Our sequencing customers, mostly hospital and core labs, lose a technician for a day turning libraries into loaded chips, and most failed runs trace back to hand pipetting. I want a bench-top machine that someone loads in the afternoon and that has two loaded chips ready next morning, about 15 hours with nobody near it. Figure on 300 a year. It's a premium product: results and looks come before price.

It must take our kit as it is: 200 µl tips (seat 4.75 mm, widening 0.07 per mm, up to 30 N to press on) in 127.76 x 85.48 mm racks, a 96-well plate of 0.2 ml wells at 9 mm, two cartridges 91.4 mm square, a strip of eight 10.8 mm wells at 18 mm, 1.5 ml tubes and 22 x 32 mm chips. It draws 200 µl and puts the tip within 0.5 mm of any well. The plate cycles between 4 and 99 °C, its seal pressed with at least 50 N at 105 °C. Two samples, kept apart, each go into six tubes while these spin at 500 g or more. Magnetic beads are held in at least three strip wells. Chips are filled lying level, then spun at 350 g square to their face.

Shut, it fits 800 wide, 850 deep and 650 high; open, it clears a shelf at 900. Keep it under 80 kg and on a 230 V, 10 A socket. The door takes one hand and under 50 N, and stays up. Lids inside survive a 20 N shove past open. IEC 61010 applies, with its centrifuge part. People wipe it with alcohol, and it should knock down leftover DNA between runs by itself. We assemble, mill and turn in house, and buy in sheet metal, plastics, rubber, castings, extrusions, printing, finishing and electronics.

# The design

## What the night run demands

All the work happens on one deck, under one pipettor, behind one door. These cases set the sizes:

- **Tip seating:** 30 N upward on the pipettor, at its furthest reach.
- **Spinning:** 500 g at the tube's tip. At 3,000 rpm this needs a radius of 50 mm (9.81 × 500 / 314²).
- **Standing:** 67 kg rocking on two diagonal feet puts 330 N on each.
- **Misuse:** 50 N at the door grip, and 20 N on an open lid.

## Choices that shape the machine

| Question | Chosen | Considered | Why the other loses |
|---|---|---|---|
| Carrying the pipettor | Beam reaching forward from rails at the rear | Bridge on rails along both side walls | Stiffer, but it needs two drives in step and puts greased rails beside open samples |
| Spinning | Three small swing-out rotors | One large rotor | One central cup feeds every tube in its rotor, so two samples would mix |
| Holding the chips | Buckets that swing 90° | Fixed-angle rotor | A chip could not lie level for filling and also take the force square to its face |
| Closing the cycler | Cover sliding 112 mm | Hinged lid | A 100 mm lid standing up would hit the beam, whose underside is 55 mm above the deck |
| Outer skin | Cast polyurethane | Injection moulding | Tools for 710 mm wide covers do not pay at 300 a year |

## Reaching every well

The pipettor travels 445 × 335 × 100 mm on ball rails with lead screws. The two X rails lie behind the back wall. The beam reaches through it on two tongues, beside the Y screw and the cables.

The beam is a 10 mm aluminium plate, 154 mm high and 461 mm long. Its weakness is twist, because the tip hangs 131 mm beside it. With the head fully forward, 30 N × 131 mm over 416 mm of plate gives about 0.0013 rad, which lifts the tip 0.17 mm. These 30 N act only while a tip is pressed on; the head's own weight twists the plate all the time, which calibration must take out.

A 4 mm piston with 20 mm of stroke displaces 251 µl. Five millimetres of travel past empty push a sleeve down and strip the tip.

## Heat above and below the plate

Holding 4 °C needs active cooling, so four 25 × 72 mm Peltier modules sit between the well block and a finned sink. Eight disc springs of 210 N, nested in pairs under four screws, clamp the stack with 1,680 N.

The heated platen rides 3 mm above the plate while the cover slides. Cams then let it down, and four springs press it. Each has a rate of 80,000 × 0.8⁴ / (8 × 6.2³ × 6) = 2.9 N/mm and is still 5.35 mm compressed, so together they give 61 N.

## Spinning without shaking the deck

The three bowls and motors are screwed to one 4 mm steel plate, carried by five rubber buffers. The bowls' rims stand in the deck's openings with 1.3 mm round them, except where the two recovery openings run together. A swung tube reaches 57.5 mm from the shaft in a bowl of 60 mm radius.

In each recovery rotor a PEEK cup with six outlets throws liquid into six spinning tubes. It lifts out for washing once its set screw is loosened.

Four magnets slide along the strip stand, 0.5 mm clear of its side, until each faces a well. They withdraw 81 mm to release the beads.

## Door, lock and light

The door turns 60° on two steel arms. Two 25 N gas springs carry its weight and a sprung ball holds it up. A 6 mm bolt is pushed through the left arm by its own spring, so the door stays locked without power; a pin through an 8 mm hole in the cover frees it. A sensor at the right arm governs the line that feeds the ultraviolet lamp and signals the centrifuge drives. The polycarbonate window absorbs the lamp's 275 nm.

## Pieces and how they are made

| Pieces | Material | Process | What it asks of the shape |
|---|---|---|---|
| Covers, door shell, fascia, trims | Cast polyurethane | Cast, painted | 4 mm skin, cast-in inserts; slots at far screws take up shrinkage |
| Side walls, foot beams, brackets | S235 | Laser; all but the walls bent | Inside radius of one thickness |
| Base pan, ceiling, back and rear panels | DC01 | Laser, bend | Threads from clinch nuts |
| Door arms | S355 | Laser | Flat, 3 mm |
| Deck, gantry plates, cycler block, rotors | 6061-T6 | Milled or routed | Round inside corners |
| Bowls | 5052-H32 | Spun | Open mouth, 10 mm inside radius |
| Drip shield | 5052-H32 | Laser, bend | Inside radius of one thickness |
| Heat sink | 6063-T6 | Sawn profile | Constant section |
| Tip nests, screw steadies | Acetal | Milled | Open pockets |
| Tube buckets | Acetal | Moulded | Draft; 12 a machine justify a tool |
| Barrel, piston head, studs | Stainless 303 | Turned | Round about one axis |
| Window | PC | Routed sheet | Flat |

Edges of the base pan, rear panel and foot beams are broken 0.3 mm, because hands lift there.

## Bought in

Rails, lead-screw motors, servo spindles, piston actuator, gas springs, door lock, touch panel, camera, fan and lamp are catalogue parts; the gas springs are filled to order. So are the 600 W, 24 V supply and the fused C14 inlet.

## Order of assembly

1. Base pan, foot beams, feet, supply, control board and fan.
2. The centrifuges, built on their plate, go onto the buffers.
3. Side walls and deck rails.
4. The deck, completed on the bench with the drip shield under it, drops in from above.
5. Back wall, X axis, beam, then the head with its pipettor.
6. Ceiling with lights, then door arms and gas springs.
7. Lower side covers, rear panel, upper and top covers, chin, fascia and door.

## Check against the brief

| Target | Verdict |
|---|---|
| 800 × 850 × 650 mm shut | Met: 710 × 735 × 584 |
| Under a 900 mm shelf, open | Met: about 765 mm |
| Under 80 kg | Met: 67 kg |
| 230 V, 10 A | Met: 500 W is 2.2 A |
| 200 µl | Met: 251 µl |
| Tip within 0.5 mm | To be tested |
| Kit fits | Met by the seats' sizes: 128.4 × 86.2 mm for racks and plate, 92 mm for cartridges, 11.2 mm for strip wells, 22.4 × 32.4 mm for chips, at least 11 mm for tubes, and a cone of 4.75 mm widening 0.07 per mm for tips; fits, and pressing tips on with 30 N, to be tried |
| 4 to 99 °C, cover at 105 °C | To be tested |
| 50 N on the seal | Not shown yet: 61 N by the springs' nominal sizes. Their tolerances and relaxation at 105 °C could use up the 11 N in hand, so both must be worked out and the force measured hot |
| Two samples, six tubes each, 500 g | Force met: 570 g at the tube's inner tip, 56.5 mm out. Spray between the two bowls, whose lid has open ports, is to be tested |
| Chips level, then 350 g | Met: 350 g at the chip's face, 40.5 mm out, takes 2,780 rpm; 3,000 rpm would give 407 g |
| Beads in three wells | Four wells face a magnet; the hold is to be tested |
| Door under 50 N, stays up | To be tested; estimated peak 14 N |
| 20 N on open lids | To be tested: the chip cover's single 3 mm hinge pin takes about 435 N, or 590 MPa in bending. A soft pin may give way, so the hinge pins are hardened |
| IEC 61010 and centrifuge part | Not met as drawn, because of the door lock (see below); the rest is to be tested, bowl containment above all |
| Alcohol wiping, leftover DNA | Wiping is to be tested. Leftover DNA is not met: one lamp leaves shadows. The controller moves the beam while it shines, which clears the beam's own; the rest need a second lamp, and a trial must settle both places |
| 15 hours unattended | To be tested, once the pipettor can notice a clog and the reagents are known to last the night (see below) |
| 300 a year, premium | Processes chosen for it; not costed |

Trade-offs I accept, except where a change or a question is named:

- The cartridge bays have no cooling, so reagents must last the night at the temperature inside the machine. Whether the kit's do is still to be asked of the buyer; if not, the bays need cooling.
- The pipettor has no pressure sensor to notice a clogged tip. With nobody near, a clog could spoil the run unseen, so the barrel needs a port and a sensor.
- There are no network or USB sockets on the rear panel.
- The beam always stands over part of the deck and must move aside for loading.
- The back wall's two slots are open to splashes. These could drip on the mains inlet, whose terminals lie up to 74 mm behind the wall, under the X plate's edge. A drip shield under the deck therefore reaches 91 mm behind the wall and covers them and the supply's terminals, 30 mm below the moving gantry cable. Its lip sends the drops to its two ends.
- The recovery rotors' centres lie at the very end of X travel; the cup's 14 mm mouth is the only allowance.
- The lock holds one arm only. The free side could be pulled open over a spinning rotor, so the right arm needs a second lock, and the right lower cover a hole for the pin that frees it without power; whether the door sensor beside it still reads true must be tested. This lock would end 10 mm from the edge of the centrifuges' sprung plate, so the plate's outline, the lock's lead and its drive from the control board have to be worked out first.
- The fascia is bonded to the chin, so they come off together for service.

The second lock with its hole, the second lamp and the pressure sensor with its port are not in the model that follows; they must be added before release.

design.py (build123d, millimetres) builds the pieces and their assembly, and ends with product, the parts list, where each made piece names the folder of its shop programs. Its other words: bodies: what moves as one, the first standing still; joins: how the copies of a body hold; joints: a tree, each at 0 in the pose drawn; stops: copies that meet at the end of a range; loops: pins that close a linkage; couples: gears, screws, belts and cables; followers: pushed along until they touch; springs: their two ends; order: each copy with the way it comes from, and how far; show: about six seconds of the product at work; yearly: how many are made in a year; spec: the ratings, loads, sizes and flows of such a product; harnesses: wires and cables with their ends, holds and runs, cut to length. Part 1 of 3:

FILE: design.py
"""Template preparation robot: a pipetting gantry over a cycler, three centrifuges and a magnet station."""
from collections import namedtuple
from functools import cache
from math import acos, atan2, ceil, cos, degrees, hypot, radians, sin, tan

from build123d import *


X, Y, Z = Vector(1, 0, 0), Vector(0, 1, 0), Vector(0, 0, 1)
UP, DOWN = (Align.CENTER, Align.CENTER, Align.MIN), (Align.CENTER, Align.CENTER, Align.MAX)
CUT, SIDES = Mode.SUBTRACT, (-1, 1)

# Housing. Its sizes hold in the frame SHELL, which is tipped nose up on the level chassis.
HALF_W, FRONT, REAR, ROOF = 355, -322, 350, 576
CROWN, KEEL, CORNER, SKIN, SEAM = 2800, 5600, 55, 4, 2
BELLY, CHIN_Y, CHIN_R = 8, -248, 200  # the belly is level, and curves up to the front
WAIST, SHOULDER, DOOR_BACK, CHEEK, CHEEK_R = 195, 465, -108, 97, 80
NOSE_UP, RAKE, WAIST_HEIGHT = 4, 9, 208
SHELL = Pos(0, FRONT, WAIST_HEIGHT) * Rot(-NOSE_UP, 0, 0) * Pos(0, -FRONT, -WAIST)
FACE_IN_SHELL = Pos(0, FRONT, WAIST) * Rot(90 - RAKE, 0, 0)
FACE = SHELL * FACE_IN_SHELL
# Outlines on the front: half width, bottom, top, corner radius
RIM, PANE, THROAT = (348, -148, 379, 46), (337, -128, 364, 34), (322, -122, 350, 24)
LEDGE, PANE_T, TRIM_T, TRIM_PLAY = 8, 4, 5, 0.4
TRIM_BED = (RIM[0] + 1, *RIM[1:])  # wider than the trim, as the castings shrink unequally
VIEW_W, VIEW_LOW, VIEW_HIGH = 626, 43, 333
RECESS_W, RECESS_LOW, SCREEN_TILT, GRIP_H = 304, -114, 23, 25
SCREEN_IN_FACE = Pos(0, RECESS_LOW, -2) * Rot(-SCREEN_TILT, 0, 0) * Pos(0, 57)
SCREEN, SCREEN_VIEW = FACE * SCREEN_IN_FACE, (152, 94)
BUTTON_AT, BUTTON_TRAVEL = (230, -39), 2.5
BUTTON = FACE * Pos(*BUTTON_AT)
BOSS_D, INSERT_D, INSERT_L, COVER_SLOT = 12, 5, 8, 6.5

# Chassis
SHEET, WALL_X, FLOOR, FLANGE = 2, 315, 70, 20
EDGE_BREAK = 0.3  # on the cut edges of rear panel, base pan and foot beams, where hands lift the instrument
OUTER_X = WALL_X + SHEET
DECK, DECK_T, DECK_FRONT, BACK = 188, 6, -252, 245
UNDER = DECK - DECK_T
CEILING, PANEL_Y = 540, 348  # in SHELL
FOOT_BEAMS = [Pos(0, y) for y in (-170, 316)]
FEET = [beam * Pos(s * 200, 0) for s in SIDES for beam in FOOT_BEAMS]
SUPPLY, BOARD, BOARD_SIZE = Pos(175, 175, FLOOR) * Rot(0, 0, 180), Pos(-190, 150, FLOOR + 8), (200, 160)
BOARD_HOLES = [(x, y) for x in (-94, 0, 94) for y in (-74, 74)] + [(94, 47)]
LIGHT, LIGHT_SIZE = SHELL * Pos(0, -120, CEILING - 8) * Rot(180, 0, 0), (400, 20)
LIGHT_HOLES = [(x, 0) for x in (-190, -76, 76, 190)]
UV_LAMP = SHELL * Pos(45, -170, CEILING) * Rot(180, 0, 0)
INLET = SHELL * Pos(90, PANEL_Y, 160) * Rot(-90, 0, 0) * Rot(0, 0, 180)
EARTH, PANEL_EARTH = Pos(110, 290, FLOOR), SHELL * Pos(140, PANEL_Y - SHEET, 160) * Rot(90, 0, 0) * Rot(0, 0, 90)

# Door linkage, (y, z) in SHELL
DOOR_OPEN, HINGE, NECK_R, NECK_W, ARM_X, ARM_T = 60, (0, 508), 133, 32, 339, 3
DOOR_STOP, LOCK_AT, SENSOR_AT = (HINGE[0] - NECK_R, HINGE[1]), (-181, 117), (-196, 138)
DETENT_R, DETENT_DIP, DETENT_BITE, DETENT_STROKE = 95, 1, 1.2, 3.5
STRUT_TOP, STRUT_FOOT, STRUT_X, STRUT_N = (-204, 414), (-252, 75), 328, 25
JOURNAL, STUD_THREAD, STUD_WASHER, BOLT_THROW = 6, 8, 1.6, 9
DOOR_STUD, STRUT_STUD = (22, 21.7, 3.6), (14, 7.7, 6.6)  # the body's diameter and length, the journal's length

# Stations, each a frame on top of the deck
CYCLER, STRIP, CHIP = Pos(-61, -11, DECK), Pos(67, -107, DECK), Pos(-54, -163, DECK)
RECOVERY = [Pos(165, -42, DECK), Pos(165, -170, DECK)]
SPINDLES = [*RECOVERY, CHIP]
NESTS = [Pos(-228, 88, DECK), Pos(113, 88, DECK)]
BAYS = [Pos(-232, -43, DECK), Pos(-232, -155, DECK)]
SBS, SBS_NEST, WELL_PITCH = (127.76, 85.48), (128.4, 86.2), 9  # ANSI/SLAS 1 and 4
NEST_SIZE, NEST_H, RACK_H, PLATE_H, CATCH_TRAVEL = (140, 126), 13, 15, 14.35, 14
BAY_SIZE, BAY_POCKET, BAY_H = 108, 92, 26
STRIP_PITCH, STAND_H, STAND_GAP = 18, 30, 1

# Cycler stack, heights in CYCLER
RETAINER_T, BLOCK_FLANGE, PELTIER_T, SINK_BASE, FIN_H = 2, 3, 4, 10, 50
BLOCK_SIZE, BLOCK_TOP, WELL_MOUTH, WELL_DEPTH, WELL_CONE = (108, 72), 5, 5.6, 10, 17  # for 0.2 ml PCR wells
BLOCK_RIM, PELTIER_BED, GASKET_T, DISC_T = 1.2, (101, 72.4), 4, 0.4
BLOCK_FOOT = -DECK_T - RETAINER_T - BLOCK_FLANGE
SINK_TOP, SINK_SIZE = BLOCK_FOOT - PELTIER_T, (152, 94)
PELTIERS = [CYCLER * Pos(25.2 * (k - 1.5), 0, SINK_TOP) for k in range(4)]
HOOD_TRAVEL, HOOD_SIZE, HOOD_LOW, HOOD_H, HOOD_ROOF = 112, (190, 100), 10, 22.5, 4.5
HOOD = CYCLER * Pos(0, HOOD_TRAVEL, HOOD_LOW)
PLATEN_LIFT, PLATEN_T, CAM_X = 3, 6, 69
PLATEN = CYCLER * Pos(0, HOOD_TRAVEL, PLATE_H - DECK_T + PLATEN_LIFT)
PLATEN_PINS = [(x, y) for x in (-50, 50) for y in (-31, 31)]
Coil = namedtuple("Coil", "wire outer coils free fitted")
PLATEN_SPRING = Coil(0.8, 7, 6, 19, round(HOOD.position.Z + HOOD_H - HOOD_ROOF - PLATEN.position.Z - PLATEN_T, 2))
EJECTOR_SPRING = Coil(0.45, 5.5, 8, 18, 12.5)

# Centrifuges, heights from the deck
BOWL_D, BOWL_T, BOWL_R, BOWL_FOOT, BOWL_H, BOWL_HOLE = 120, 1.2, 10, -64, 63, 14
MOUNT_T, DAMPER_H, POST_H = 4, 20, 30
MOUNT = DECK + BOWL_FOOT - MOUNT_T
DAMPERS = [(-135, -205), (-135, -120), (250, -205), (250, 5), (85, 15)]
PIVOT, TUBE_R, CHIP_R, TRUNNION, HUB_FOOT, HUB_D, SHAFT_D = -24, 27, 32, 4, -47, 18, 6
ROTOR_TOP, SLINGER_SEAT, CUP_TOP, CUP_FOOT = PIVOT + 9, PIVOT - 4, 7.5, -21
TUBE_SEATS = [s * Rot(0, 0, 30 + 60 * k) * Pos(TUBE_R, 0, PIVOT) for s in RECOVERY for k in range(6)]
CHIP_SEATS = [CHIP * Rot(0, 0, a) * Pos(CHIP_R, 0, PIVOT) for a in (0, 180)]

# Hinged covers: each frame has its y along the pin, and the shut cover toward -x
LID_T, LID_PIN, LID_OPEN, LID_EDGE, EAR_W = 6, 5, 115, 10, 16
RECOVERY_EARS = (-50, 50)
RECOVERY_HINGE, CHIP_HINGE = Pos(241, -106, DECK + LID_PIN), CHIP * Pos(80, 0, LID_PIN)
TIP_HINGE = NESTS[0] * Pos(0, 50, NEST_H + LID_PIN) * Rot(0, 0, 90)
HINGES = [*(RECOVERY_HINGE * Pos(0, y) for y in RECOVERY_EARS), CHIP_HINGE, TIP_HINGE]
LID_PADS = [RECOVERY_HINGE * Pos(-132, 0, -LID_PIN), CHIP_HINGE * Pos(-151, 0, -LID_PIN)]
CATCH, CATCH_SCREWS = NESTS[0] * Pos(0, -57.5, NEST_H), (-26, 26)


def frame(origin, z, x=None):
    return Location(Plane(origin=origin, x_dir=x, z_dir=z))


def seats(way, points, within=Location()):
    """Places for screws whose heads look along way."""
    return [within * frame(p, way) for p in points]


def tipped(y, z):
    """A point of the housing's side view, on the level chassis."""
    return tuple((SHELL * Pos(0, y, z)).position)[1:]


def about_hinge(radius, dip):
    """A point in front of the door's hinge, dip degrees below it."""
    return HINGE[0] - radius * cos(radians(dip)), HINGE[1] - radius * sin(radians(dip))


def both_sides(x, points, inward=False):
    return [frame((s * x, *p), X * (-s if inward else s)) for s in SIDES for p in points]


def square(a, b, z=0):
    return [(x * a / 2, y * b / 2, z) for x in SIDES for y in SIDES]


Rail = namedtuple("Rail", "width height total gap car_w car_l holes pitch seat")
RAIL_9 = Rail(9, 6.5, 10, 2, 20, 28.9, (10, 15), 20, 3)
RAIL_12 = Rail(12, 8, 13, 3, 27, 34.7, (15, 20), 25, 3.5)
RAIL_15 = Rail(15, 10, 16, 4, 32, 58.8, (25, 25), 40, 5.5)


class Guide:
    """A miniature ball rail. place lies on its seat under the carriage, with x along the travel."""

    def __init__(self, rail, place, travel, length, side=1):
        self.rail, self.place, self.travel, self.length = rail, place, travel, length
        self.middle = place * Pos(sum(travel) / 2, 0)
        count = int((length - 10) // rail.pitch) + 1
        self.holes = [((k - (count - 1) / 2) * rail.pitch, 0, rail.seat) for k in range(count)]
        self.screws = seats(Z, self.holes[::2], self.middle)
        reach, beside = rail.car_l / 2 + 4.25, side * (rail.width / 2 + 4.75)  # M5 heads end the travel
        self.stops = seats(Z, [(travel[0] - reach, beside, 0), (travel[1] + reach, beside, 0)], place)
        self.sensors = [place * Pos(end, -beside) * Rot(0, 0, turn) * Pos(rail.car_l / 2 + 0.8, 0) for end, turn in zip(travel, (180, 0))]
        self.off_screws = (self.middle * Pos(self.holes[1][0], 0)).position - place.position

    def carried(self, thickness):
        return seats(Z, square(*self.rail.holes, self.rail.total + thickness), self.place)


class Drive:
    """A NEMA 17 lead screw motor. place is its flange, with z along the screw; its nut seats reach further on."""

    def __init__(self, place, reach, body, length, lead):
        self.place, self.body, self.length, self.lead = place, body, length, lead
        self.nut = place * Pos(0, 0, reach)
        self.nut_screws = seats(-Z, [(s * 8, 0, -3.5) for s in SIDES], self.nut)
        self.name = f"lead screw stepper motor 17 x {body}, Tr8 x {lead}, {length} long"

    def screws(self, thickness):
        return seats(Z, square(31, 31, thickness), self.place)

    def feet(self, stand):
        return seats(-Y, [(s * 14, stand - BRACKET_T, 16) for s in SIDES], self.place)


# Gantry
X_TRAVEL, Y_TRAVEL, Z_TRAVEL, MAGNET_TRAVEL = (-384, 61), (-335, 0), (-100, 0), (-81, 0)
PLATE_T, BRACKET_T, STAND, X_STAND = 10, 3, 26, 41
X_FACE, SADDLE_X, SADDLE_LEFT, X_RAILS, X_SCREW_Z = 312, 190, 156, (258, 347), 303
SADDLE_BACK = X_FACE - RAIL_15.total
SADDLE_FRONT = SADDLE_BACK - PLATE_T
BEAM_X, BEAM_FRONT, BEAM_LOW, BEAM_HIGH, Y_RAIL_Z, Y_SCREW = 230, -175, 250, 404, 358, (208, 390)
BEAM_RIGHT, STEADY_REACH = BEAM_X + PLATE_T, BEAM_X + PLATE_T / 2 - Y_SCREW[0]
CASE_X, CASE_LOW, CASE_HIGH, CASE_T, BAND_TOP, SLOT_LOW, CASE_BACK = 186, 243, 409, 1.5, 302, 386, 241
CAP_ROOM = 0.8  # beside the beam's side sheet, whose place the tray's bends set
HEAD_FACE, HEAD_T, HEAD_TOP, HEAD_WALL, SLIDER_BACK = 180, 8, 486, 3, 222
HEAD_BACK = HEAD_FACE + HEAD_T
NOZZLE = Pos(104, 140, 276)  # the end of the tip cone; the pipettor's heights count from here
BARREL_L, SHELF_T, PUMP_SEAT, PISTON_D, PISTON_HEAD, DRAW, EJECT = 62, 8.5, 136, 4, 86, 20, 5
CONE_D, CONE_TAPER, CONE_L, TIP_SEAT = 4.75, 0.07, 10, 7  # cone for 200 microlitre tips
PUSHER = NOZZLE * Pos(0, -8, BARREL_L - 4)
CAMERA = frame((104, HEAD_BACK, 336), Y, X)

X_GUIDES = [Guide(RAIL_15, frame((SADDLE_X, X_FACE, z), -Y, X), X_TRAVEL, 510, s) for z, s in zip(X_RAILS, (1, -1))]
Y_GUIDE = Guide(RAIL_15, frame((BEAM_X, (HEAD_BACK + SLIDER_BACK) / 2, Y_RAIL_Z), -X, Y), Y_TRAVEL, 400)
Z_GUIDE = Guide(RAIL_12, frame((NOZZLE.position.X, HEAD_FACE, 446), -Y, Z), Z_TRAVEL, 135)
HOOD_GUIDES = [Guide(RAIL_9, CYCLER * frame((s * 84, HOOD_TRAVEL, 0), Z, Y), (-HOOD_TRAVEL, 0), 145, -s) for s in SIDES]
MAGNET_GUIDE = Guide(RAIL_9, frame((38, 10, UNDER), -Z, Y), MAGNET_TRAVEL, 145)
X_DRIVE = Drive(frame((-256, X_FACE - X_STAND, X_SCREW_Z), X, -Z), SADDLE_LEFT + 256, 48, 570, 8)
Y_DRIVE = Drive(frame((Y_SCREW[0], SADDLE_BACK, Y_SCREW[1]), -Y, -Z), SADDLE_BACK - SLIDER_BACK, 40, 480, 8)
Z_DRIVE = Drive(frame((152, HEAD_FACE - STAND, 316), Z, X), 124, 34, 150, 2)
HOOD_DRIVE = Drive(frame((CYCLER.position.X, 190, UNDER - STAND), -Y, X), 29, 34, 150, 2)
MAGNET_DRIVE = Drive(frame((MAGNET_GUIDE.place.position.X, 88, UNDER - STAND), -Y, X), 42, 34, 150, 2)
SHORT_DRIVES = [Z_DRIVE, HOOD_DRIVE, MAGNET_DRIVE]
STEADIES = [frame((WALL_X, X_FACE - X_STAND, X_SCREW_Z), -X, Y), frame((Y_SCREW[0], BEAM_FRONT, Y_SCREW[1]), -Y, X)]
CARRIER = Pos(MAGNET_GUIDE.place.position) * Pos(0, 0, -STAND)
MAGNETS = seats(X, [(18.5, STRIP_PITCH * (k - 1.5), 6) for k in range(4)], CARRIER)
THERMISTOR = CYCLER * frame((-48, 0, BLOCK_FOOT + BLOCK_FLANGE / 2), -X)
CUT_OUT = CYCLER * frame((-54, 12, BLOCK_FOOT + (BLOCK_FLANGE - BLOCK_RIM) / 2), -X)

# Door linkage on the chassis
DOOR_STUDS = both_sides(OUTER_X, [tipped(*HINGE), tipped(*DOOR_STOP)])
STRUT_STUDS = both_sides(OUTER_X, [tipped(*STRUT_FOOT)]) + both_sides(ARM_X, [tipped(*STRUT_TOP)], True)
STRUT_SPAN = Vector(0, *tipped(*STRUT_FOOT)) - Vector(0, *tipped(*STRUT_TOP))
STRUTS = [frame((s * STRUT_X, *tipped(*STRUT_TOP)), X, STRUT_SPAN) for s in SIDES]
LOCK, DETENT = (frame((-WALL_X, *tipped(*p)), -X) for p in (LOCK_AT, about_hinge(DETENT_R, DETENT_DIP)))
DETENT_NOSE = DETENT * Pos(0, 0, ARM_X - WALL_X + DETENT_BITE - DETENT_STROKE)
DOOR_SENSOR = frame((WALL_X, *tipped(*SENSOR_AT)), X)

# Cable clips, each a frame under its screw, and bridges for cable ties; x runs along the cable
CLIP_REACH = 8
CLIP_BORES = {"Large": 8, "Medium": 4.8, "Small": 3}
CLIPS = {
    "Large": {"base": frame((-5, 292, FLOOR), Z, X), "saddle": frame((166, SADDLE_BACK, 234), Y, X), "tray mouth": frame((220, 224, CASE_LOW + CASE_T), Z, Y),
              "tray": frame((220, 74, CASE_LOW + CASE_T), Z, Y), "slider": frame((220, 196, 328), -Z, -Y), "slot": frame((183, SLIDER_BACK, 391.5), Y, -X),
              "head": frame((112, HEAD_BACK, 384), Y, Z)},
    "Medium": {"cycler": frame((-162, 15, UNDER), -Z, Y), "peltier": frame((-135, -78, UNDER), -Z, X), "magnet": frame((10, 150, UNDER), -Z, X)},
    "Small": {"y motor": frame((212, SADDLE_FRONT, 318), -Y, Z), "pump": frame((86, HEAD_FACE + HEAD_T / 2, 420), -X, Z), "z sensor": frame((92, HEAD_BACK, 440), Y, Z),
              "hood": HOOD * frame((-7, 55, -24), -X, Z), "loop": frame((-125, 116, UNDER), -Z, X), "stand": frame((70, 45, UNDER), -Z, Y)}}
TIES = {"Base pan": {name: frame((x, y, FLOOR), Z, along) for name, x, y, along in (
            ("trunk", -60, 262, X), ("middle", -150, 10, Y), ("chip", -95, -97, X), ("recovery", 55, -97, X), ("left", -235, 10, Y), ("corner", -235, -140, Y),
            ("front left", -140, -226, X), ("front", 10, -226, X), ("front right", 160, -226, X), ("riser", -45, 142, X), ("feed", -15, 180, X), ("mains", 48, 262, Y))},
        "Left wall": {f"wall {k}": frame((-WALL_X, 280, z), X, Z) for k, z in enumerate((195, 325, 430), 1)},
        "Ceiling": {f"roof {k}": SHELL * frame((-280, y, CEILING), -Z, Y) for k, y in enumerate((255, 190, 65, -60), 1)}
        | {"lamp tie": SHELL * frame((148, -142, CEILING), -Z, X)}}

# Every set of screws: head, thread, length, places. The pieces take their holes from here.
# All screws and nuts on the door, the gantry, the slides, the centrifuges and the drip shield take thread lock.
Fix = namedtuple("Fix", "head d length places")
FIX = {
    "base": Fix("Button", 4, 8, both_sides(OUTER_X, [(y, FLOOR + 11) for y in (-215, 40, 295)])),
    "deck rails": Fix("Button", 4, 8, both_sides(OUTER_X, [(y, UNDER - 13) for y in (-160, 0, 160)])),
    "back wall": Fix("Button", 4, 8, both_sides(OUTER_X, [(BACK + 10, z) for z in (215, 480)])),
    "ceiling": Fix("Button", 4, 8, both_sides(OUTER_X, [tipped(y, CEILING - 11) for y in (-165, 70, 300)])),
    "rear panel": Fix("Button", 4, 8, both_sides(OUTER_X, [tipped(PANEL_Y - 13, z) for z in (225, 500)])),
    "deck": Fix("Button", 4, 12, seats(Z, [(s * 301, y, DECK) for s in SIDES for y in (-222, 0, 222)])),
    "upper covers": Fix("Button", 4, 8, both_sides(WALL_X, [tipped(*p) for p in ((-170, 428), (-178, 328), (200, 428), (200, 260))], True)),
    "lower covers": Fix("Button", 4, 8, both_sides(WALL_X, [tipped(*p) for p in ((-120, 150), (-120, 105), (265, 175), (265, 130))], True)),
    "chin": Fix("Button", 4, 8, both_sides(WALL_X, [tipped(-278, 135), tipped(-283, 105)], True)),
    "door": Fix("Button", 4, 8, both_sides(ARM_X, [tipped(*p) for p in ((-222, 490), (-242, 360), (-261, 240))], True)),
    "top cover": Fix("Button", 4, 8, seats(-Z, [(s * 270, y, CEILING) for s in SIDES for y in (-70, 60)], SHELL)),
    "screen": Fix("Button", 4, 8, seats(-Z, square(184, 70, -SKIN - INSERT_L - 2), SCREEN)),
    "supply": Fix("Button", 4, 5, seats(-Z, square(150, 50, -SHEET), SUPPLY)),
    "fan": Fix("Cap", 4, 45, seats(Z, square(105, 105, FLOOR - DECK + 38), CYCLER)),
    "board": Fix("Button", 3, 6, seats(Z, [(*p, 1.6) for p in BOARD_HOLES], BOARD)),
    "light": Fix("Button", 3, 6, seats(Z, [(*p, 1.6) for p in LIGHT_HOLES], LIGHT)),
    "uv lamp": Fix("Button", 3, 6, seats(Z, [(s * 26, 0, 2) for s in SIDES], UV_LAMP)),
    "inlet": Fix("Cap", 3, 8, seats(Z, [(s * 20, 0, 3) for s in SIDES], INLET)),
    "earth": Fix("Button", 4, 16, seats(-Z, [(0, 0, -SHEET)], EARTH)),
    "panel earth": Fix("Button", 4, 16, seats(-Z, [(0, 0, -SHEET)], PANEL_EARTH)),
    "dampers": Fix("Cap", 6, 10, seats(Z, [(*p, MOUNT + MOUNT_T) for p in DAMPERS])),
    "posts": Fix("Cap", 6, 10, seats(-Z, [(*p, FLOOR - SHEET) for p in DAMPERS])),
    "spindles": Fix("Cap", 3, 10, [p for s in SPINDLES for p in seats(Z, square(22, 22, BOWL_FOOT + BOWL_T), s)]),
    "stack": Fix("Cap", 4, 25, seats(-Z, square(140, 76, SINK_TOP - SINK_BASE - 2 * DISC_T), CYCLER)),
    "cams": Fix("Cap", 3, 12, seats(-Z, [(s * CAM_X, y, -DECK_T) for s in SIDES for y in (58, 72)], CYCLER)),
    "hood rails": Fix("Cap", 3, 8, [p for g in HOOD_GUIDES for p in g.screws]),
    "hood stops": Fix("Cap", 5, 5, HOOD_GUIDES[1].stops),
    "hood": Fix("Button", 3, 25, [p for g in HOOD_GUIDES for p in g.carried(HOOD_H)]),
    "hood arm": Fix("Cap", 3, 16, seats(Y, [(0, HOOD_SIZE[1] / 2 + PLATE_T, z) for z in (5, 14)], HOOD)),
    "hood bracket": Fix("Button", 4, 8, HOOD_DRIVE.feet(STAND)),
    "hood motor": Fix("Button", 3, 6, HOOD_DRIVE.screws(BRACKET_T)),
    "hood nut": Fix("Cap", 3, 10, HOOD_DRIVE.nut_screws),
    "magnet rail": Fix("Cap", 3, 8, MAGNET_GUIDE.screws),
    "magnet stops": Fix("Cap", 5, 5, MAGNET_GUIDE.stops),
    "carrier": Fix("Cap", 3, 30, MAGNET_GUIDE.carried(27.5)),
    "magnet bracket": Fix("Button", 4, 8, MAGNET_DRIVE.feet(STAND)),
    "magnet motor": Fix("Button", 3, 6, MAGNET_DRIVE.screws(BRACKET_T)),
    "magnet nut": Fix("Cap", 3, 10, MAGNET_DRIVE.nut_screws),
    "stand": Fix("Cap", 4, 35, seats(-Z, [(3, s * 80, -DECK_T - STAND_H) for s in SIDES], STRIP)),
    "drip shield": Fix("Button", 3, 6, seats(-Z, [(x, y, UNDER - SHEET) for x in (95, 150) for y in (165, 235)])),
    "bays": Fix("Cap", 3, 30, [p for b in BAYS for p in seats(-Z, square(60, 100, -DECK_T - BAY_H), b)]),
    "hinges": Fix("Cap", 3, 12, [p for h in HINGES[:3] for p in seats(-Z, [(9.5, s * 9, -LID_PIN - DECK_T) for s in SIDES], h)]),
    "tip hinge": Fix("Button", 3, 25, seats(-Z, [(9.5, s * 9, -LID_PIN - NEST_H - DECK_T) for s in SIDES], TIP_HINGE)),
    "nests": Fix("Cap", 3, 12, [p for n in NESTS for p in seats(-Z, [(s * 45, s * 54, -DECK_T) for s in SIDES], n)]),
    "x plate": Fix("Button", 5, 12, both_sides(OUTER_X, [(X_FACE + PLATE_T / 2, z) for z in (252, 303, 353)])),
    "x rails": Fix("Cap", 3, 12, [p for g in X_GUIDES for p in g.screws]),
    "x stops": Fix("Cap", 5, 6, X_GUIDES[1].stops),
    "saddle": Fix("Cap", 3, 14, [p for g in X_GUIDES for p in g.carried(PLATE_T)]),
    "x block": Fix("Button", 4, 16, seats(Y, [(SADDLE_LEFT + 17, SADDLE_BACK, X_SCREW_Z + s * 10) for s in SIDES])),
    "x bracket": Fix("Button", 4, 8, X_DRIVE.feet(X_STAND)),
    "x motor": Fix("Button", 3, 6, X_DRIVE.screws(BRACKET_T)),
    "x nut": Fix("Cap", 3, 10, X_DRIVE.nut_screws),
    "x steady": Fix("Button", 4, 16, seats(Z, [(STEADY_REACH, s * 8, PLATE_T) for s in SIDES], STEADIES[0])),
    "x sensor": Fix("Cap", 3, 12, seats(Z, [(11, 0, 6)], X_GUIDES[0].sensors[0])),
    "beam": Fix("Cap", 5, 20, seats(Y, [(BEAM_X + PLATE_T / 2, SADDLE_BACK, z) for z in (274, 382, 397)])),
    "y rail": Fix("Cap", 3, 12, Y_GUIDE.screws),
    "y stops": Fix("Cap", 5, 6, Y_GUIDE.stops),
    "slider": Fix("Cap", 3, 16, Y_GUIDE.carried(12.5)),
    "y motor": Fix("Cap", 3, 14, Y_DRIVE.screws(PLATE_T)),
    "y nut": Fix("Cap", 3, 10, Y_DRIVE.nut_screws),
    "y steady": Fix("Button", 4, 16, seats(Z, [(STEADY_REACH, s * 8, PLATE_T) for s in SIDES], STEADIES[1])),
    "y sensor": Fix("Cap", 3, 12, seats(Z, [(11, 0, 6)], Y_SENSOR := frame((BEAM_X, 229, Y_RAIL_Z - 16.8), -X, -Z))),
    "beam roof": Fix("Button", 3, 6, seats(X, [(BEAM_RIGHT + CASE_T, y, 392) for y in (-120, 200)])),
    "beam tray": Fix("Button", 3, 6, seats(X, [(BEAM_RIGHT + CASE_T, y, 258) for y in (-120, 200)])),
    "beam side": Fix("Button", 3, 6, seats(-X, [(CASE_X, y, BAND_TOP + 6) for y in (-120, 30, 110)])),
    "beam cap": Fix("Button", 3, 12, seats(X, [(BEAM_RIGHT + 5, BEAM_FRONT + 6, z) for z in (285, 330)])),
    "head": Fix("Button", 4, 16, seats(-Y, [(x, HEAD_FACE, 394.5) for x in (138, 168)])),
    "head cover": Fix("Button", 3, 12, seats(Z, [(x, HEAD_FACE + HEAD_T / 2, HEAD_TOP) for x in (128, 165)])),
    "z rail": Fix("Cap", 3, 10, Z_GUIDE.screws),
    "z stops": Fix("Cap", 5, 6, Z_GUIDE.stops),
    "z slide": Fix("Button", 3, 12, Z_GUIDE.carried(9)),
    "z arm": Fix("Cap", 3, 35, seats(-X, [(-14, 22.5, z) for z in (170, 185)], NOZZLE)),
    "z bracket": Fix("Button", 4, 8, Z_DRIVE.feet(STAND)),
    "z motor": Fix("Button", 3, 6, Z_DRIVE.screws(BRACKET_T)),
    "z nut": Fix("Cap", 3, 10, Z_DRIVE.nut_screws),
    "z sensor": Fix("Cap", 3, 12, seats(Z, [(11, 0, 6)], Z_GUIDE.sensors[1])),
    "pump": Fix("Cap", 2.5, 10, seats(-Z, square(23, 23, PUMP_SEAT - 7), NOZZLE)),
    "barrel": Fix("Cap", 3, 12, seats(Z, [(s * 8, 0, BARREL_L + SHELF_T) for s in SIDES], NOZZLE)),
    "camera": Fix("Cap", 3, 8, seats(Z, [(s * 12, -16, 3) for s in SIDES], CAMERA)),
    **{f"{name} clip": Fix("Button", 3, 6, [place * Pos(0, 0, 2)]) for places in CLIPS.values() for name, place in places.items()},
}
HOME_SENSORS = [X_GUIDES[0].sensors[0], Y_SENSOR, Z_GUIDE.sensors[1]]  # heated cover, magnets and piston find their zero against a stop
PITCH = {2.5: 0.45, 3: 0.5, 4: 0.7, 5: 0.8, 6: 1}
CLEARANCE = {2.5: 2.9, 3: 3.4, 4: 4.5, 5: 5.5, 6: 6.6}


def insert_places(name, grip, side=0):
    return [p * Pos(0, 0, -grip) for p in FIX[name].places if p.position.X * side >= 0]


INSERTS = {"Top cover": insert_places("top cover", SHEET), "Chin": insert_places("chin", SHEET),
           "Left upper cover": insert_places("upper covers", SHEET, -1), "Right upper cover": insert_places("upper covers", SHEET, 1),
           "Left lower cover": insert_places("lower covers", SHEET, -1), "Right lower cover": insert_places("lower covers", SHEET, 1),
           "Door shell": insert_places("door", ARM_T), "Fascia": insert_places("screen", 2)}

# Self-clinching nuts give the sheets their threads: each set of screws, and the thickness that it clamps
CLINCHED = {"Base pan": {"base": 2 * SHEET, "fan": 38 + SHEET, "base clip": 2 + SHEET}, "Deck rail": {"deck rails": 2 * SHEET, "deck": DECK_T + SHEET},
            "Back wall": {"back wall": 2 * SHEET}, "Ceiling": {"ceiling": 2 * SHEET, "uv lamp": 2 + SHEET}, "Rear panel": {"rear panel": 2 * SHEET, "inlet": 3 + SHEET},
            "Right wall": {"x steady": PLATE_T + SHEET}, "Beam tray": {"beam side": 2 * CASE_T, "tray clip": 2 + CASE_T, "tray mouth clip": 2 + CASE_T}}
CLINCH_SHANK = {3: 4.2, 4: 5.4}
CLINCH_NUTS = {d: [(piece, p * Pos(0, 0, -grip) * Rot(180, 0, 0)) for piece, sets in CLINCHED.items() for name, grip in sets.items() if FIX[name].d == d for p in FIX[name].places]
               for d in CLINCH_SHANK}


def leaning_rack():
    opened, hinge, floor = radians(LID_OPEN), RECOVERY_HINGE.position, DECK + ROTOR_TOP
    wall = RECOVERY[0].position.X - ((BOWL_D / 2 - 3) ** 2 - (SBS[1] / 2 - 3) ** 2) ** 0.5 - 3
    a, b = SBS[0] * sin(opened), (RACK_H - 1) * sin(opened) + SBS[0] * cos(opened)
    lean = atan2(b, a) + acos(((hinge.X - wall) * sin(opened) + (hinge.Z - floor) * cos(opened) - LID_T / 2) / hypot(a, b))
    return Pos(wall + (RACK_H - 1) * sin(lean), RECOVERY[0].position.Y, floor) * Rot(0, -degrees(lean), 0) * Pos(SBS[0] / 2, 0)


# ---------------------------------------------------------------- features shared by the pieces

def slab(x, y, z, mode=Mode.ADD):
    """A block between two x, two y and two z."""
    with Locations([tuple(sum(v) / 2 for v in (x, y, z))]):
        Box(*(abs(v[1] - v[0]) for v in (x, y, z)), mode=mode)


def disc(d, low, high, at=((0, 0),), mode=Mode.ADD):
    with Locations([(*p[:2], low) for p in at]):
        Cylinder(d / 2, high - low, align=UP, mode=mode)


def pad(size, r, low, high, at=((0, 0),), mode=Mode.ADD):
    """Blocks with round upright corners."""
    with BuildSketch(Plane.XY.offset(low)) as outline:
        with Locations(list(at)):
            RectangleRounded(*size, r)
    extrude(outline.sketch, high - low, mode=mode)


def prism(plane, corners, low, high, r=0, mode=Mode.ADD):
    """A polygon on plane, extruded between two offsets."""
    with BuildSketch(plane.offset(low)) as outline:
        Polygon(*corners, align=None)
        if r:
            fillet(outline.vertices(), r)
    extrude(outline.sketch, high - low, dir=plane.z_dir, mode=mode)


def turned(profile, mode=Mode.ADD):
    """A profile of (diameter, z), revolved about z."""
    with BuildSketch(Plane.XZ) as half:
        Polygon(*[(d / 2, z) for d, z in profile], align=None)
    revolve(half.sketch.faces(), Axis.Z, mode=mode)


def folded(plane, outside, low, high, t=SHEET):
    """Sheet bent square at an inside radius of t; outside runs anticlockwise round its outer faces."""
    ends = [Vector(p) for p in outside]
    normals = [Z.cross(b - a).normalized() * t for a, b in zip(ends, ends[1:])]
    inside = [p + a + b for p, a, b in zip(ends, [Vector(), *normals], [*normals, Vector()])]
    with BuildSketch(plane.offset(low)) as section:
        Polygon(*ends, *inside[::-1], align=None)
        for corners, r in ((inside, t), (ends, 2 * t)):
            fillet([v for v in section.vertices() if any((Vector(v) - c).length < 0.01 for c in corners[1:-1])], r)
    extrude(section.sketch, high - low, dir=plane.z_dir)


def bore(places, d, depth, within=Location()):
    with Locations([within.inverse() * p for p in places]):
        Cylinder(d / 2, depth, align=DOWN, mode=CUT)


def clear(*names, within=Location()):
    for fix in map(FIX.get, names):
        bore(fix.places, CLEARANCE[fix.d], fix.length, within)


def slotted(*names, along, within=Location()):
    """Round holes place a cast cover at its near end; slots at the far end take up its shrinkage"""
    for fix in map(FIX.get, names):
        bore([p for p in fix.places if p.position.dot(along) < 0], CLEARANCE[fix.d], SHEET, within)
        far = [frame(p.position, Plane(p).z_dir, along) for p in fix.places if p.position.dot(along) > 0]
        with BuildSketch(*[within.inverse() * p for p in far]) as slots:
            SlotOverall(COVER_SLOT, CLEARANCE[fix.d])
        extrude(slots.sketch, -SHEET, mode=CUT)


def tap(*names, within=Location(), through=False):
    for fix in map(FIX.get, names):
        bore(fix.places, fix.d, fix.length + (8 if through else 4 * PITCH[fix.d]), within)


def clinch(name, within=Location()):
    for d, nuts in CLINCH_NUTS.items():
        if places := [place for piece, place in nuts if piece == name]:
            bore(places, CLINCH_SHANK[d], SHEET, within)


def nut_seat(drive, depth, within=Location()):
    bore([drive.nut * Rot(180, 0, 0)], 10.5, depth, within)


def bosses(name, length, within=SHELL):
    """Bosses round the cast-in inserts of a cover."""
    with Locations([within.inverse() * p for p in INSERTS[name]]):
        Cone(BOSS_D / 2 + length * tan(radians(1.5)), BOSS_D / 2, length, align=DOWN)
        Cylinder(INSERT_D / 2, INSERT_L, align=DOWN, mode=CUT)


def bridges(name, within=Location()):
    with Locations([within.inverse() * p * Pos(0, s * 4.5) for p in TIES[name].values() for s in SIDES]):
        Box(6, 3, SHEET, align=DOWN, mode=CUT)


def wells():
    return GridLocations(WELL_PITCH, WELL_PITCH, 12, 8)


# ---------------------------------------------------------------- housing

def crowned(half, low, high, r, inset=0):
    """Flat sides, a crowned top and bottom, round corners."""
    with BuildSketch() as outline:
        with Locations((0, (low + high) / 2)):
            Rectangle(2 * (half - inset), high - low + 2)
        for centre, radius in ((high - CROWN, CROWN), (low + KEEL, KEEL)):
            with Locations((0, centre)):
                Circle(radius - inset, mode=Mode.INTERSECT)
        fillet(outline.vertices(), r - inset)
    return outline.sketch


def hull(inset):
    level = SHELL.inverse() * Pos(0, CHIN_Y, BELLY + CHIN_R)
    with BuildSketch(Plane.XZ) as keel:
        add(crowned(HALF_W, -CHIN_R, CHIN_R, CORNER, inset))
        split(bisect_by=Plane.XZ)
    with BuildPart() as part:
        extrude(level * keel.sketch, 640, dir=Plane(level).y_dir)
        revolve((level * keel.sketch).faces(), Axis(level.position, -X), 90)
        extrude(Plane.XZ * crowned(HALF_W, 90, ROOF, CORNER, inset), 400, both=True)
        split(bisect_by=Plane(FACE_IN_SHELL).offset(inset and -LEDGE - inset), keep=Keep.BOTTOM)
        split(bisect_by=Plane.XZ.offset(inset - REAR))
    return part.part


@cache
def skin():
    """The whole outer skin, which the seams divide into covers."""
    front = Plane(FACE_IN_SHELL)
    with BuildPart() as part:
        add(hull(0))
        fillet([edge for end in (front, Plane.XZ) for edge in part.faces().filter_by(end).edges()], SKIN)
        add(hull(SKIN), mode=CUT)
        extrude(front * crowned(*TRIM_BED), LEDGE, dir=-front.z_dir, mode=CUT)
        extrude(front * crowned(*THROAT), 2 * LEDGE, dir=-front.z_dir, mode=CUT)
        slab((-WALL_X - 1, WALL_X + 1), (REAR - 2 * SKIN, REAR + 1), (56, CEILING + SHEET + 1), CUT)
    return part.part


def cheek_zone(grow):
    """All that lies in front of the seam round door and chin."""
    seam_y = lambda z: FRONT + CHEEK + grow + (z - WAIST) * tan(radians(RAKE))
    top = SHOULDER - grow
    with BuildPart() as zone:
        with BuildSketch(Plane.YZ) as side:
            Polygon((-400, -20), (seam_y(-20), -20), (seam_y(top), top), (DOOR_BACK + 1.5 * grow, top), (DOOR_BACK + 1.5 * grow, 600), (-400, 600), align=None)
            fillet(side.vertices().sort_by_distance((seam_y(top), top, 0))[0], CHEEK_R - grow)
        extrude(amount=400, both=True)
    return zone.part


def cover(name, x, z, boss, front=False):
    with BuildPart() as part:
        add(skin())
        slab(x, (-400, 400), (z[0] + SEAM / 2, z[1] - SEAM / 2), Mode.INTERSECT)
        add(cheek_zone(-SEAM / 2 if front else SEAM / 2), mode=Mode.INTERSECT if front else CUT)
        bosses(name, boss)
    return part.part


SIDE_BOSS = HALF_W - SKIN / 2 - OUTER_X


def make_top_cover():
    return cover("Top cover", (-400, 400), (SHOULDER, 600), 19)


def make_left_upper_cover():
    return cover("Left upper cover", (-400, -250), (WAIST, SHOULDER), SIDE_BOSS)


def make_right_upper_cover():
    return cover("Right upper cover", (250, 400), (WAIST, SHOULDER), SIDE_BOSS)


def make_left_lower_cover():
    with BuildPart() as part:
        add(cover("Left lower cover", (-400, -250), (-20, WAIST), SIDE_BOSS))
        bore([frame((-HALF_W, *LOCK_AT), -X)], 8, 2 * SKIN)  # a pin pushed in here frees the door lock
    return part.part


def make_right_lower_cover():
    return cover("Right lower cover", (250, 400), (-20, WAIST), SIDE_BOSS)


def make_chin():
    """Its mould opens square to the front."""
    with BuildPart() as part:
        add(FACE_IN_SHELL.inverse() * cover("Chin", (-400, 400), (-20, WAIST), SIDE_BOSS, True))
        for x, y, z in (tuple((FACE.inverse() * p).position) for p in INSERTS["Chin"]):  # webs from the bosses to the rim
            slab((x, x * (1 + SIDE_BOSS / OUTER_X)), (y - 7.5, y + 7.5), (z, -LEDGE - 1))
        bore(INSERTS["Chin"], INSERT_D, INSERT_L, FACE)
    return part.part


def make_door_shell():
    return cover("Door shell", (-400, 400), (WAIST, 600), HALF_W - SKIN / 2 - ARM_X - ARM_T, True)


def keep_half(side):
    """Keeps what lies above (1) or below (-1) the door's lower edge."""
    slab((-400, 400), (side * SEAM / 2, side * 500), (-100, 10), Mode.INTERSECT)


def trim(side):
    with BuildPart() as part:
        with BuildSketch(Plane.XY.offset(-LEDGE)):
            add(crowned(*RIM, TRIM_PLAY))
            add(crowned(*PANE, -TRIM_PLAY), mode=CUT)
        extrude(amount=TRIM_T)
        fillet(part.edges().group_by(Axis.Z)[-1], 1.5)
        keep_half(side)
    return part.part


def make_door_trim():
    return trim(1)


def make_chin_trim():
    return trim(-1)


def door_pane(low, high):
    extrude(Plane.XY.offset(low) * crowned(*PANE), high - low, dir=Z)
    keep_half(1)
    pad((RECESS_W, 2 * GRIP_H), 10, low, high, mode=CUT)


def make_window():
    with BuildPart() as part:
        door_pane(-PANE_T, 0)
    return part.part


def make_window_frame():
    with BuildPart() as part:
        door_pane(-LEDGE, -PANE_T)
        pad((VIEW_W, VIEW_HIGH - VIEW_LOW), 20, -LEDGE, 0, [(0, (VIEW_LOW + VIEW_HIGH) / 2)], CUT)
    return part.part


def make_door_grip():
    with BuildPart() as part:
        pad((RECESS_W + 20, 2 * GRIP_H + 20), 20, -LEDGE - 3, -LEDGE)
        pad((RECESS_W + 6, 2 * GRIP_H + 6), 13, -31, -LEDGE)
        pad((RECESS_W, 2 * GRIP_H), 10, -28, 0, mode=CUT)
        keep_half(1)
    return part.part


def recess(grow):
    with BuildPart() as part:
        pad((RECESS_W + 2 * grow, -2 * (RECESS_LOW - grow)), 18 + grow, -90, 0)
        split(bisect_by=Plane(SCREEN_IN_FACE).offset(-grow), keep=Keep.TOP)
    return part.part


def make_fascia():
    with BuildPart() as part:
        extrude(crowned(*PANE), LEDGE, dir=-Z)
        extrude(Plane.XY.offset(-SKIN) * crowned(*PANE, 6), LEDGE, dir=-Z, mode=CUT)
        slab((3 - WALL_X, WALL_X - 3), (-SKIN - SEAM / 2, 0), (-68, -1))  # sill, up to the deck
        add(recess(SKIN))
        add(recess(0), mode=CUT)
        keep_half(-1)
        with Locations(SCREEN_IN_FACE):
            Box(*SCREEN_VIEW, SKIN, align=DOWN, mode=CUT)
        bosses("Fascia", INSERT_L + 1, FACE)
        disc(16.2, -LEDGE, 0, [BUTTON_AT], CUT)
    return part.part


# ---------------------------------------------------------------- chassis

def make_base_pan():
    low = FLOOR - SHEET
    with BuildPart() as part:
        folded(Plane.XZ, [(-WALL_X, low + FLANGE), (-WALL_X, low), (WALL_X, low), (WALL_X, low + FLANGE)], -336, 240)
        disc(10.5, low, FLOOR, [tuple(p.position) for p in FEET], CUT)
        disc(4.2, low, FLOOR, [tuple(p.position) for p in FIX["board"].places], CUT)
        with BuildSketch(Plane.XY.offset(low)):  # the fan's intake
            with Locations(tuple(CYCLER.position)[:2]), GridLocations(50, 9, 2, 11):
                SlotOverall(46, 6)
        extrude(amount=SHEET, mode=CUT)
        clear("supply", "posts", "earth")
        clinch("Base pan")
        bridges("Base pan")
    return part.part


def make_foot_beam():
    """Carries the walls' load in to the feet"""
    top = FLOOR - SHEET
    with BuildPart() as part:
        folded(Plane.YZ, [(18, top - 25), (18, top), (-18, top), (-18, top - 25)], 5 - WALL_X, WALL_X - 5)
        disc(10.5, top - SHEET, top, [(x, 0) for x, _ in plan(FEET[::2])], CUT)
    return part.part


def side_wall(side):
    top = CEILING + SHEET
    prism(Plane.YZ, [(-302, FLOOR - SHEET), (336, FLOOR - SHEET), tipped(PANEL_Y - 4, top), tipped(-183, top), tipped(-238, 182), tipped(-288, 182)],
          *sorted((side * WALL_X, side * OUTER_X)), 4)
    clear("base", "deck rails", "back wall", "ceiling", "rear panel", "chin", "x plate")
    slotted("upper covers", "lower covers", along=Y)
    bore(DOOR_STUDS + STRUT_STUDS[:2], 6.2, SHEET)
    bore([p * Pos(0, 0, SHEET) for p in (LOCK, DOOR_SENSOR)], 12.5, SHEET)


def make_left_wall():
    with BuildPart() as part:
        side_wall(-1)
        bore([DETENT * Pos(0, 0, SHEET)], 17, SHEET)
        bridges("Left wall")
    return part.part


def make_right_wall():
    with BuildPart() as part:
        side_wall(1)
        clinch("Right wall")
    return part.part


def make_deck_rail():
    with BuildPart() as part:
        folded(Plane.XZ, [(WALL_X, UNDER - FLANGE), (WALL_X, UNDER), (WALL_X - 22, UNDER)], -232, 232)
        clinch("Deck rail")
    return part.part


def make_back_wall():
    with BuildPart() as part:
        folded(Plane.XY, [(-WALL_X, BACK + 17), (-WALL_X, BACK), (WALL_X, BACK), (WALL_X, BACK + 17)], UNDER + 1, 490)  # clear of the drip shield
        slab((5 - WALL_X, WALL_X - 5), (BACK, BACK + SHEET), (490, 511))
        with BuildSketch(Plane.XZ.offset(-BACK)):  # the beam's two tongues run in these
            with Locations((60, 260), (60, 390)):
                RectangleRounded(484, 48, 5)
            with Locations((TIES["Ceiling"]["roof 1"].position.X, 511)):  # for the lamps' cable
                RectangleRounded(20, 24, 5)
        extrude(amount=-SHEET, mode=CUT)
        clinch("Back wall")
    return part.part


def make_ceiling():
    top = CEILING + SHEET
    with BuildPart() as part:
        folded(Plane.XZ, [(WALL_X, top - FLANGE), (WALL_X, top), (-WALL_X, top), (-WALL_X, top - FLANGE)], -322, 184)
        bore(FIX["light"].places, 4.2, 14, SHELL)
        slotted("top cover", along=X, within=SHELL)
        clinch("Ceiling", SHELL)
        bridges("Ceiling", SHELL)
    return part.part


def make_rear_panel():
    """Without network and USB sockets"""
    with BuildPart() as part:
        folded(Plane.XY, [(WALL_X, PANEL_Y - FLANGE), (WALL_X, PANEL_Y), (-WALL_X, PANEL_Y), (-WALL_X, PANEL_Y - FLANGE)], 130, CEILING + SHEET)
        slab((5 - WALL_X, WALL_X - 5), (PANEL_Y - SHEET, PANEL_Y), (57, 130))
        with BuildSketch(Plane.XZ.offset(-PANEL_Y)):  # air outlet
            with Locations((-130, 175)), GridLocations(12, 1, 25, 1):
                SlotOverall(70, 6, rotation=90)
        extrude(amount=SHEET, mode=CUT)
        with BuildSketch(Plane(SHELL.inverse() * INLET)):  # for the IEC 60320 C14 inlet
            RectangleRounded(27.5, 47.5, 2)
        extrude(amount=-SHEET, mode=CUT)
        clear("panel earth", within=SHELL)
        clinch("Rear panel", SHELL)
    return part.part


def make_door_arm():
    """Cheek plate, swan neck round the roof's edge, and the tail that the lock bolt enters."""
    play = degrees(0.25 / NECK_R)
    with BuildPart() as part:
        with BuildSketch(Plane.YZ):
            Polygon((-281, 210), (-226, 210), (-182, 492), (DOOR_STOP[0], 492), (DOOR_STOP[0], 523), (-232, 523), align=None)
            with BuildLine(mode=Mode.PRIVATE):
                bow, slot = CenterArc(HINGE, NECK_R, 180, DOOR_OPEN + 4), CenterArc(HINGE, NECK_R, 180 + play, DOOR_OPEN - 2 * play)
                spoke, tail, ear = Line(HINGE, about_hinge(NECK_R, DOOR_OPEN + 4)), Line((-256, 222), LOCK_AT), Line((-220, STRUT_TOP[1]), STRUT_TOP)
            SlotArc(bow, NECK_W)
            SlotArc(spoke, 24)
            SlotArc(tail, 18)
            SlotArc(ear, 24)
            SlotArc(slot, JOURNAL + 0.5, mode=CUT)  # its ends stop the door
            with Locations(LOCK_AT):
                Circle(4.5, mode=CUT)
            with Locations(about_hinge(DETENT_R, DETENT_DIP + DOOR_OPEN)):  # the detent's ball drops in when the door is up
                Circle(3.3, mode=CUT)
            with Locations(STRUT_TOP):
                Circle(3.1, mode=CUT)
            with Locations(HINGE):
                Circle((JOURNAL + 0.05) / 2, mode=CUT)
        extrude(amount=ARM_T, dir=X)
        clear("door", within=SHELL * Pos(ARM_X, 0))
    return part.part


def stud_profile(across, body, journal):
    """M6 end with its relief, body, journal, groove for a DIN 6799 5 clip."""
    groove = body + journal
    return [(0, -STUD_THREAD), (4.6, -STUD_THREAD), (6, 0.7 - STUD_THREAD), (6, -2), (4.6, -2), (4.6, 0), (across, 0), (across, body), (JOURNAL, body),
            (JOURNAL, groove), (5, groove), (5, groove + 0.75), (JOURNAL, groove + 0.75), (JOURNAL, groove + 2), (5, groove + 2.5), (0, groove + 2.5)]


def stud(across, body, journal):
    with BuildPart() as part:
        turned(stud_profile(across, body, journal))
        bore([frame((across / 2, 0, body / 2), X)], 3.3, across)  # a bar holds it here while its nut is tightened
    return part.part


def make_door_stud():
    return stud(*DOOR_STUD)


def make_strut_stud():
    return stud(*STRUT_STUD)


# ---------------------------------------------------------------- deck and its stations

def plan(places):
    return [tuple(p.position)[:2] for p in places]


def make_deck():
    with BuildPart() as part:
        pad((2 * WALL_X - 6, BACK - 1 - DECK_FRONT), 3, UNDER, DECK, [(0, (BACK - 1 + DECK_FRONT) / 2)])
        with BuildSketch(Plane.XY.offset(UNDER)):
            with Locations(plan(SPINDLES)):
                Circle(BOWL_D / 2 + BOWL_T + 1.3)
            with Locations(plan([RECOVERY_HINGE * Pos(-76, 0)])):
                Rectangle(40, 20)
            with Locations(plan(NESTS)):
                RectangleRounded(110, 74, 4)
            with Locations(plan(BAYS)):
                RectangleRounded(BAY_POCKET + 1, BAY_POCKET + 1, 7)
                RectangleRounded(BAY_POCKET + 26, 44, 10)  # finger room
            with Locations(plan([STRIP])):
                SlotOverall(8 * STRIP_PITCH, 14, rotation=90)
            with Locations(plan([CYCLER])):
                Rectangle(*SBS_NEST)
                with GridLocations(SBS_NEST[0] - 4, SBS_NEST[1] - 4, 2, 2):
                    Circle(3.5)
                RectangleRounded(50, SBS_NEST[1] + 10, 4)  # finger room
                with Locations((-4, 111)):
                    RectangleRounded(28, 136, 4)  # for the heated cover's drive arm
        extrude(amount=DECK_T, mode=CUT)
        clear("deck", "cams", "hinges", "tip hinge", "nests")
        tap("stack", "hood rails", "hood stops", "hood bracket", "magnet rail", "magnet stops", "magnet bracket", "stand", "bays",
            "cycler clip", "peltier clip", "magnet clip", "loop clip", "stand clip", "drip shield", through=True)
    return part.part


def make_drip_shield():
    """Keeps splashes from the back wall's slots off the mains terminals; its lip sends them to the two ends"""
    with BuildPart() as part:
        folded(Plane.YZ, [(150, UNDER - SHEET), (338, UNDER - SHEET), (338, UNDER + 10)], 45, 160)
        clear("drip shield")
    return part.part


def make_tip_nest():
    with BuildPart() as part:
        pad(NEST_SIZE, 8, 0, NEST_H)
        pad(SBS_NEST, 2.5, 0, NEST_H, mode=CUT)
        chamfer(part.faces().sort_by(Axis.Z)[-1].inner_wires()[0].edges(), 1)
        clear("tip hinge", within=NESTS[0])
        tap("nests", within=NESTS[0])
        bore([CATCH * Pos(x, 0) for x in CATCH_SCREWS], 3, 9, NESTS[0])
    return part.part


def make_hinge_block():
    """Two cheeks for the pin; the cover opens until it lies on the edge between them."""
    stop = (LID_T / 2 - LID_PIN * cos(radians(LID_OPEN))) / sin(radians(LID_OPEN))
    with BuildPart() as part:
        slab((-4, 17), (-14, 14), (-LID_PIN, LID_PIN))
        slab((-4, stop), (-EAR_W / 2 - 0.4, EAR_W / 2 + 0.4), (-LID_PIN, LID_PIN), CUT)
        bore([frame((0, 14, 0), Y)], 2.98, 28)
        tap("hinges", within=CHIP_HINGE)
    return part.part


def lid(length, width, r, ears, tongue=0):
    """A flat cover with ears for the hinge pins."""
    with BuildSketch() as outline:
        with Locations((-(length + LID_EDGE) / 2, 0)):
            RectangleRounded(length - LID_EDGE, width, r)
        with Locations([(-LID_EDGE, y) for y in ears]):
            Rectangle(2 * LID_EDGE + 7, EAR_W)
        roots = [(-LID_EDGE, y + s * EAR_W / 2) for y in ears for s in SIDES]
        if tongue:
            with Locations((-length, 0)):
                Rectangle(2 * tongue, 10)
            roots += [(-length, s * 5) for s in SIDES]
        fillet([outline.vertices().sort_by_distance(p)[0] for p in roots], 3.5)
    extrude(outline.sketch, LID_T / 2, both=True)
    bore([frame((0, y + EAR_W / 2, 0), Y) for y in ears], 3.1, EAR_W)


def make_recovery_cover():
    centres = plan([RECOVERY_HINGE.inverse() * s for s in RECOVERY])
    with BuildPart() as part:
        lid(142, 258, 48, RECOVERY_EARS)
        pad((28, 88), 4, -LID_T, LID_T, centres, CUT)
        pad((50, 30), 4, -LID_T, LID_T, [(x - 22, y) for x, y in centres], CUT)
    return part.part


def make_chip_cover():
    middle = (CHIP_HINGE.inverse() * CHIP).position.X
    with BuildPart() as part:
        lid(157, 138, 45, [0])
        pad((28, 26), 7, -LID_T, LID_T, [(middle + s * 29, y) for s in SIDES for y in (0, 33)], CUT)
        pad((40, 30), 8, -LID_T, LID_T, [(middle, -34)], CUT)
    return part.part


def make_tip_bracket():
    middle = (TIP_HINGE.inverse() * NESTS[0]).position.X
    with BuildPart() as part:
        lid(94, 126, 5, [0], tongue=7)
        pad((72, 110), 3.5, -LID_T, LID_T, [(middle, 0)], CUT)
    return part.part


def make_tip_catch():
    top = LID_PIN + LID_T / 2 + 0.4
    with BuildPart() as part:
        slab((-46, 32), (-5, 5), (0, 5.3))
        slab((-6, 6), (-5, 5), (0, top + 3))
        slab((-6, 6), (5, 11), (top, top + 3))
        with BuildSketch():
            with Locations([(x - CATCH_TRAVEL / 2, 0) for x in CATCH_SCREWS]):
                SlotOverall(CATCH_TRAVEL + 4, 4.2)
        extrude(amount=6, mode=CUT)
    return part.part


PLUNGER = frame((BAY_POCKET / 2, 0, -DECK_T - 8), -X)


def make_cartridge_bay():
    with BuildPart() as part:
        pad((BAY_SIZE, BAY_SIZE), 6, -DECK_T - BAY_H, -DECK_T)
        pad((BAY_POCKET, BAY_POCKET), 7, -DECK_T - BAY_H + 4, 0, mode=CUT)
        bore([PLUNGER], 5, 9)
        clear("bays", within=BAYS[0])
    return part.part


STRIP_WELLS = [(0, STRIP_PITCH * (k - 3.5)) for k in range(8)]


def make_strip_stand():
    with BuildPart() as part:
        slab((-7, 13), (-86, 86), (-DECK_T - STAND_H, -DECK_T - STAND_GAP))
        disc(11.2, -DECK_T - STAND_H + 3, 0, STRIP_WELLS, CUT)
        clear("stand", within=STRIP)
    return part.part


def make_magnet_carrier():
    with BuildPart() as part:
        slab((-12, 21.5), (-36, 36), (-11.5, STAND - RAIL_9.total))
        nut_seat(MAGNET_DRIVE, 72, CARRIER)
        bore([p * Pos(0, 0, 3) for p in MAGNETS], 10.1, 3, CARRIER)
        clear("carrier", within=CARRIER)
        tap("magnet nut", within=CARRIER)
    return part.part


# ---------------------------------------------------------------- thermal cycler

def make_sample_block():
    tip = WELL_MOUTH / 2 - WELL_DEPTH * tan(radians(WELL_CONE / 2))
    with BuildPart() as part:
        pad((122, 88), 4, BLOCK_FOOT - BLOCK_RIM, BLOCK_FOOT + BLOCK_FLANGE)
        with Locations((0, 0, BLOCK_FOOT)):
            Box(*PELTIER_BED, BLOCK_RIM, align=DOWN, mode=CUT)
        disc(9, BLOCK_FOOT - BLOCK_RIM, BLOCK_FOOT, square(PELTIER_BED[0] - 4, PELTIER_BED[1] - 4), CUT)
        pad(BLOCK_SIZE, 3, BLOCK_FOOT, BLOCK_TOP)
        with Locations((0, 0, BLOCK_TOP)), wells():
            Cone(tip, WELL_MOUTH / 2, WELL_DEPTH, align=DOWN, mode=CUT)
        bore([THERMISTOR * Pos(0, 0, 13)], 1.6, 14, CYCLER)
        bore([CUT_OUT * Pos(0, 0, 7)], 2.1, 8, CYCLER)
    return part.part
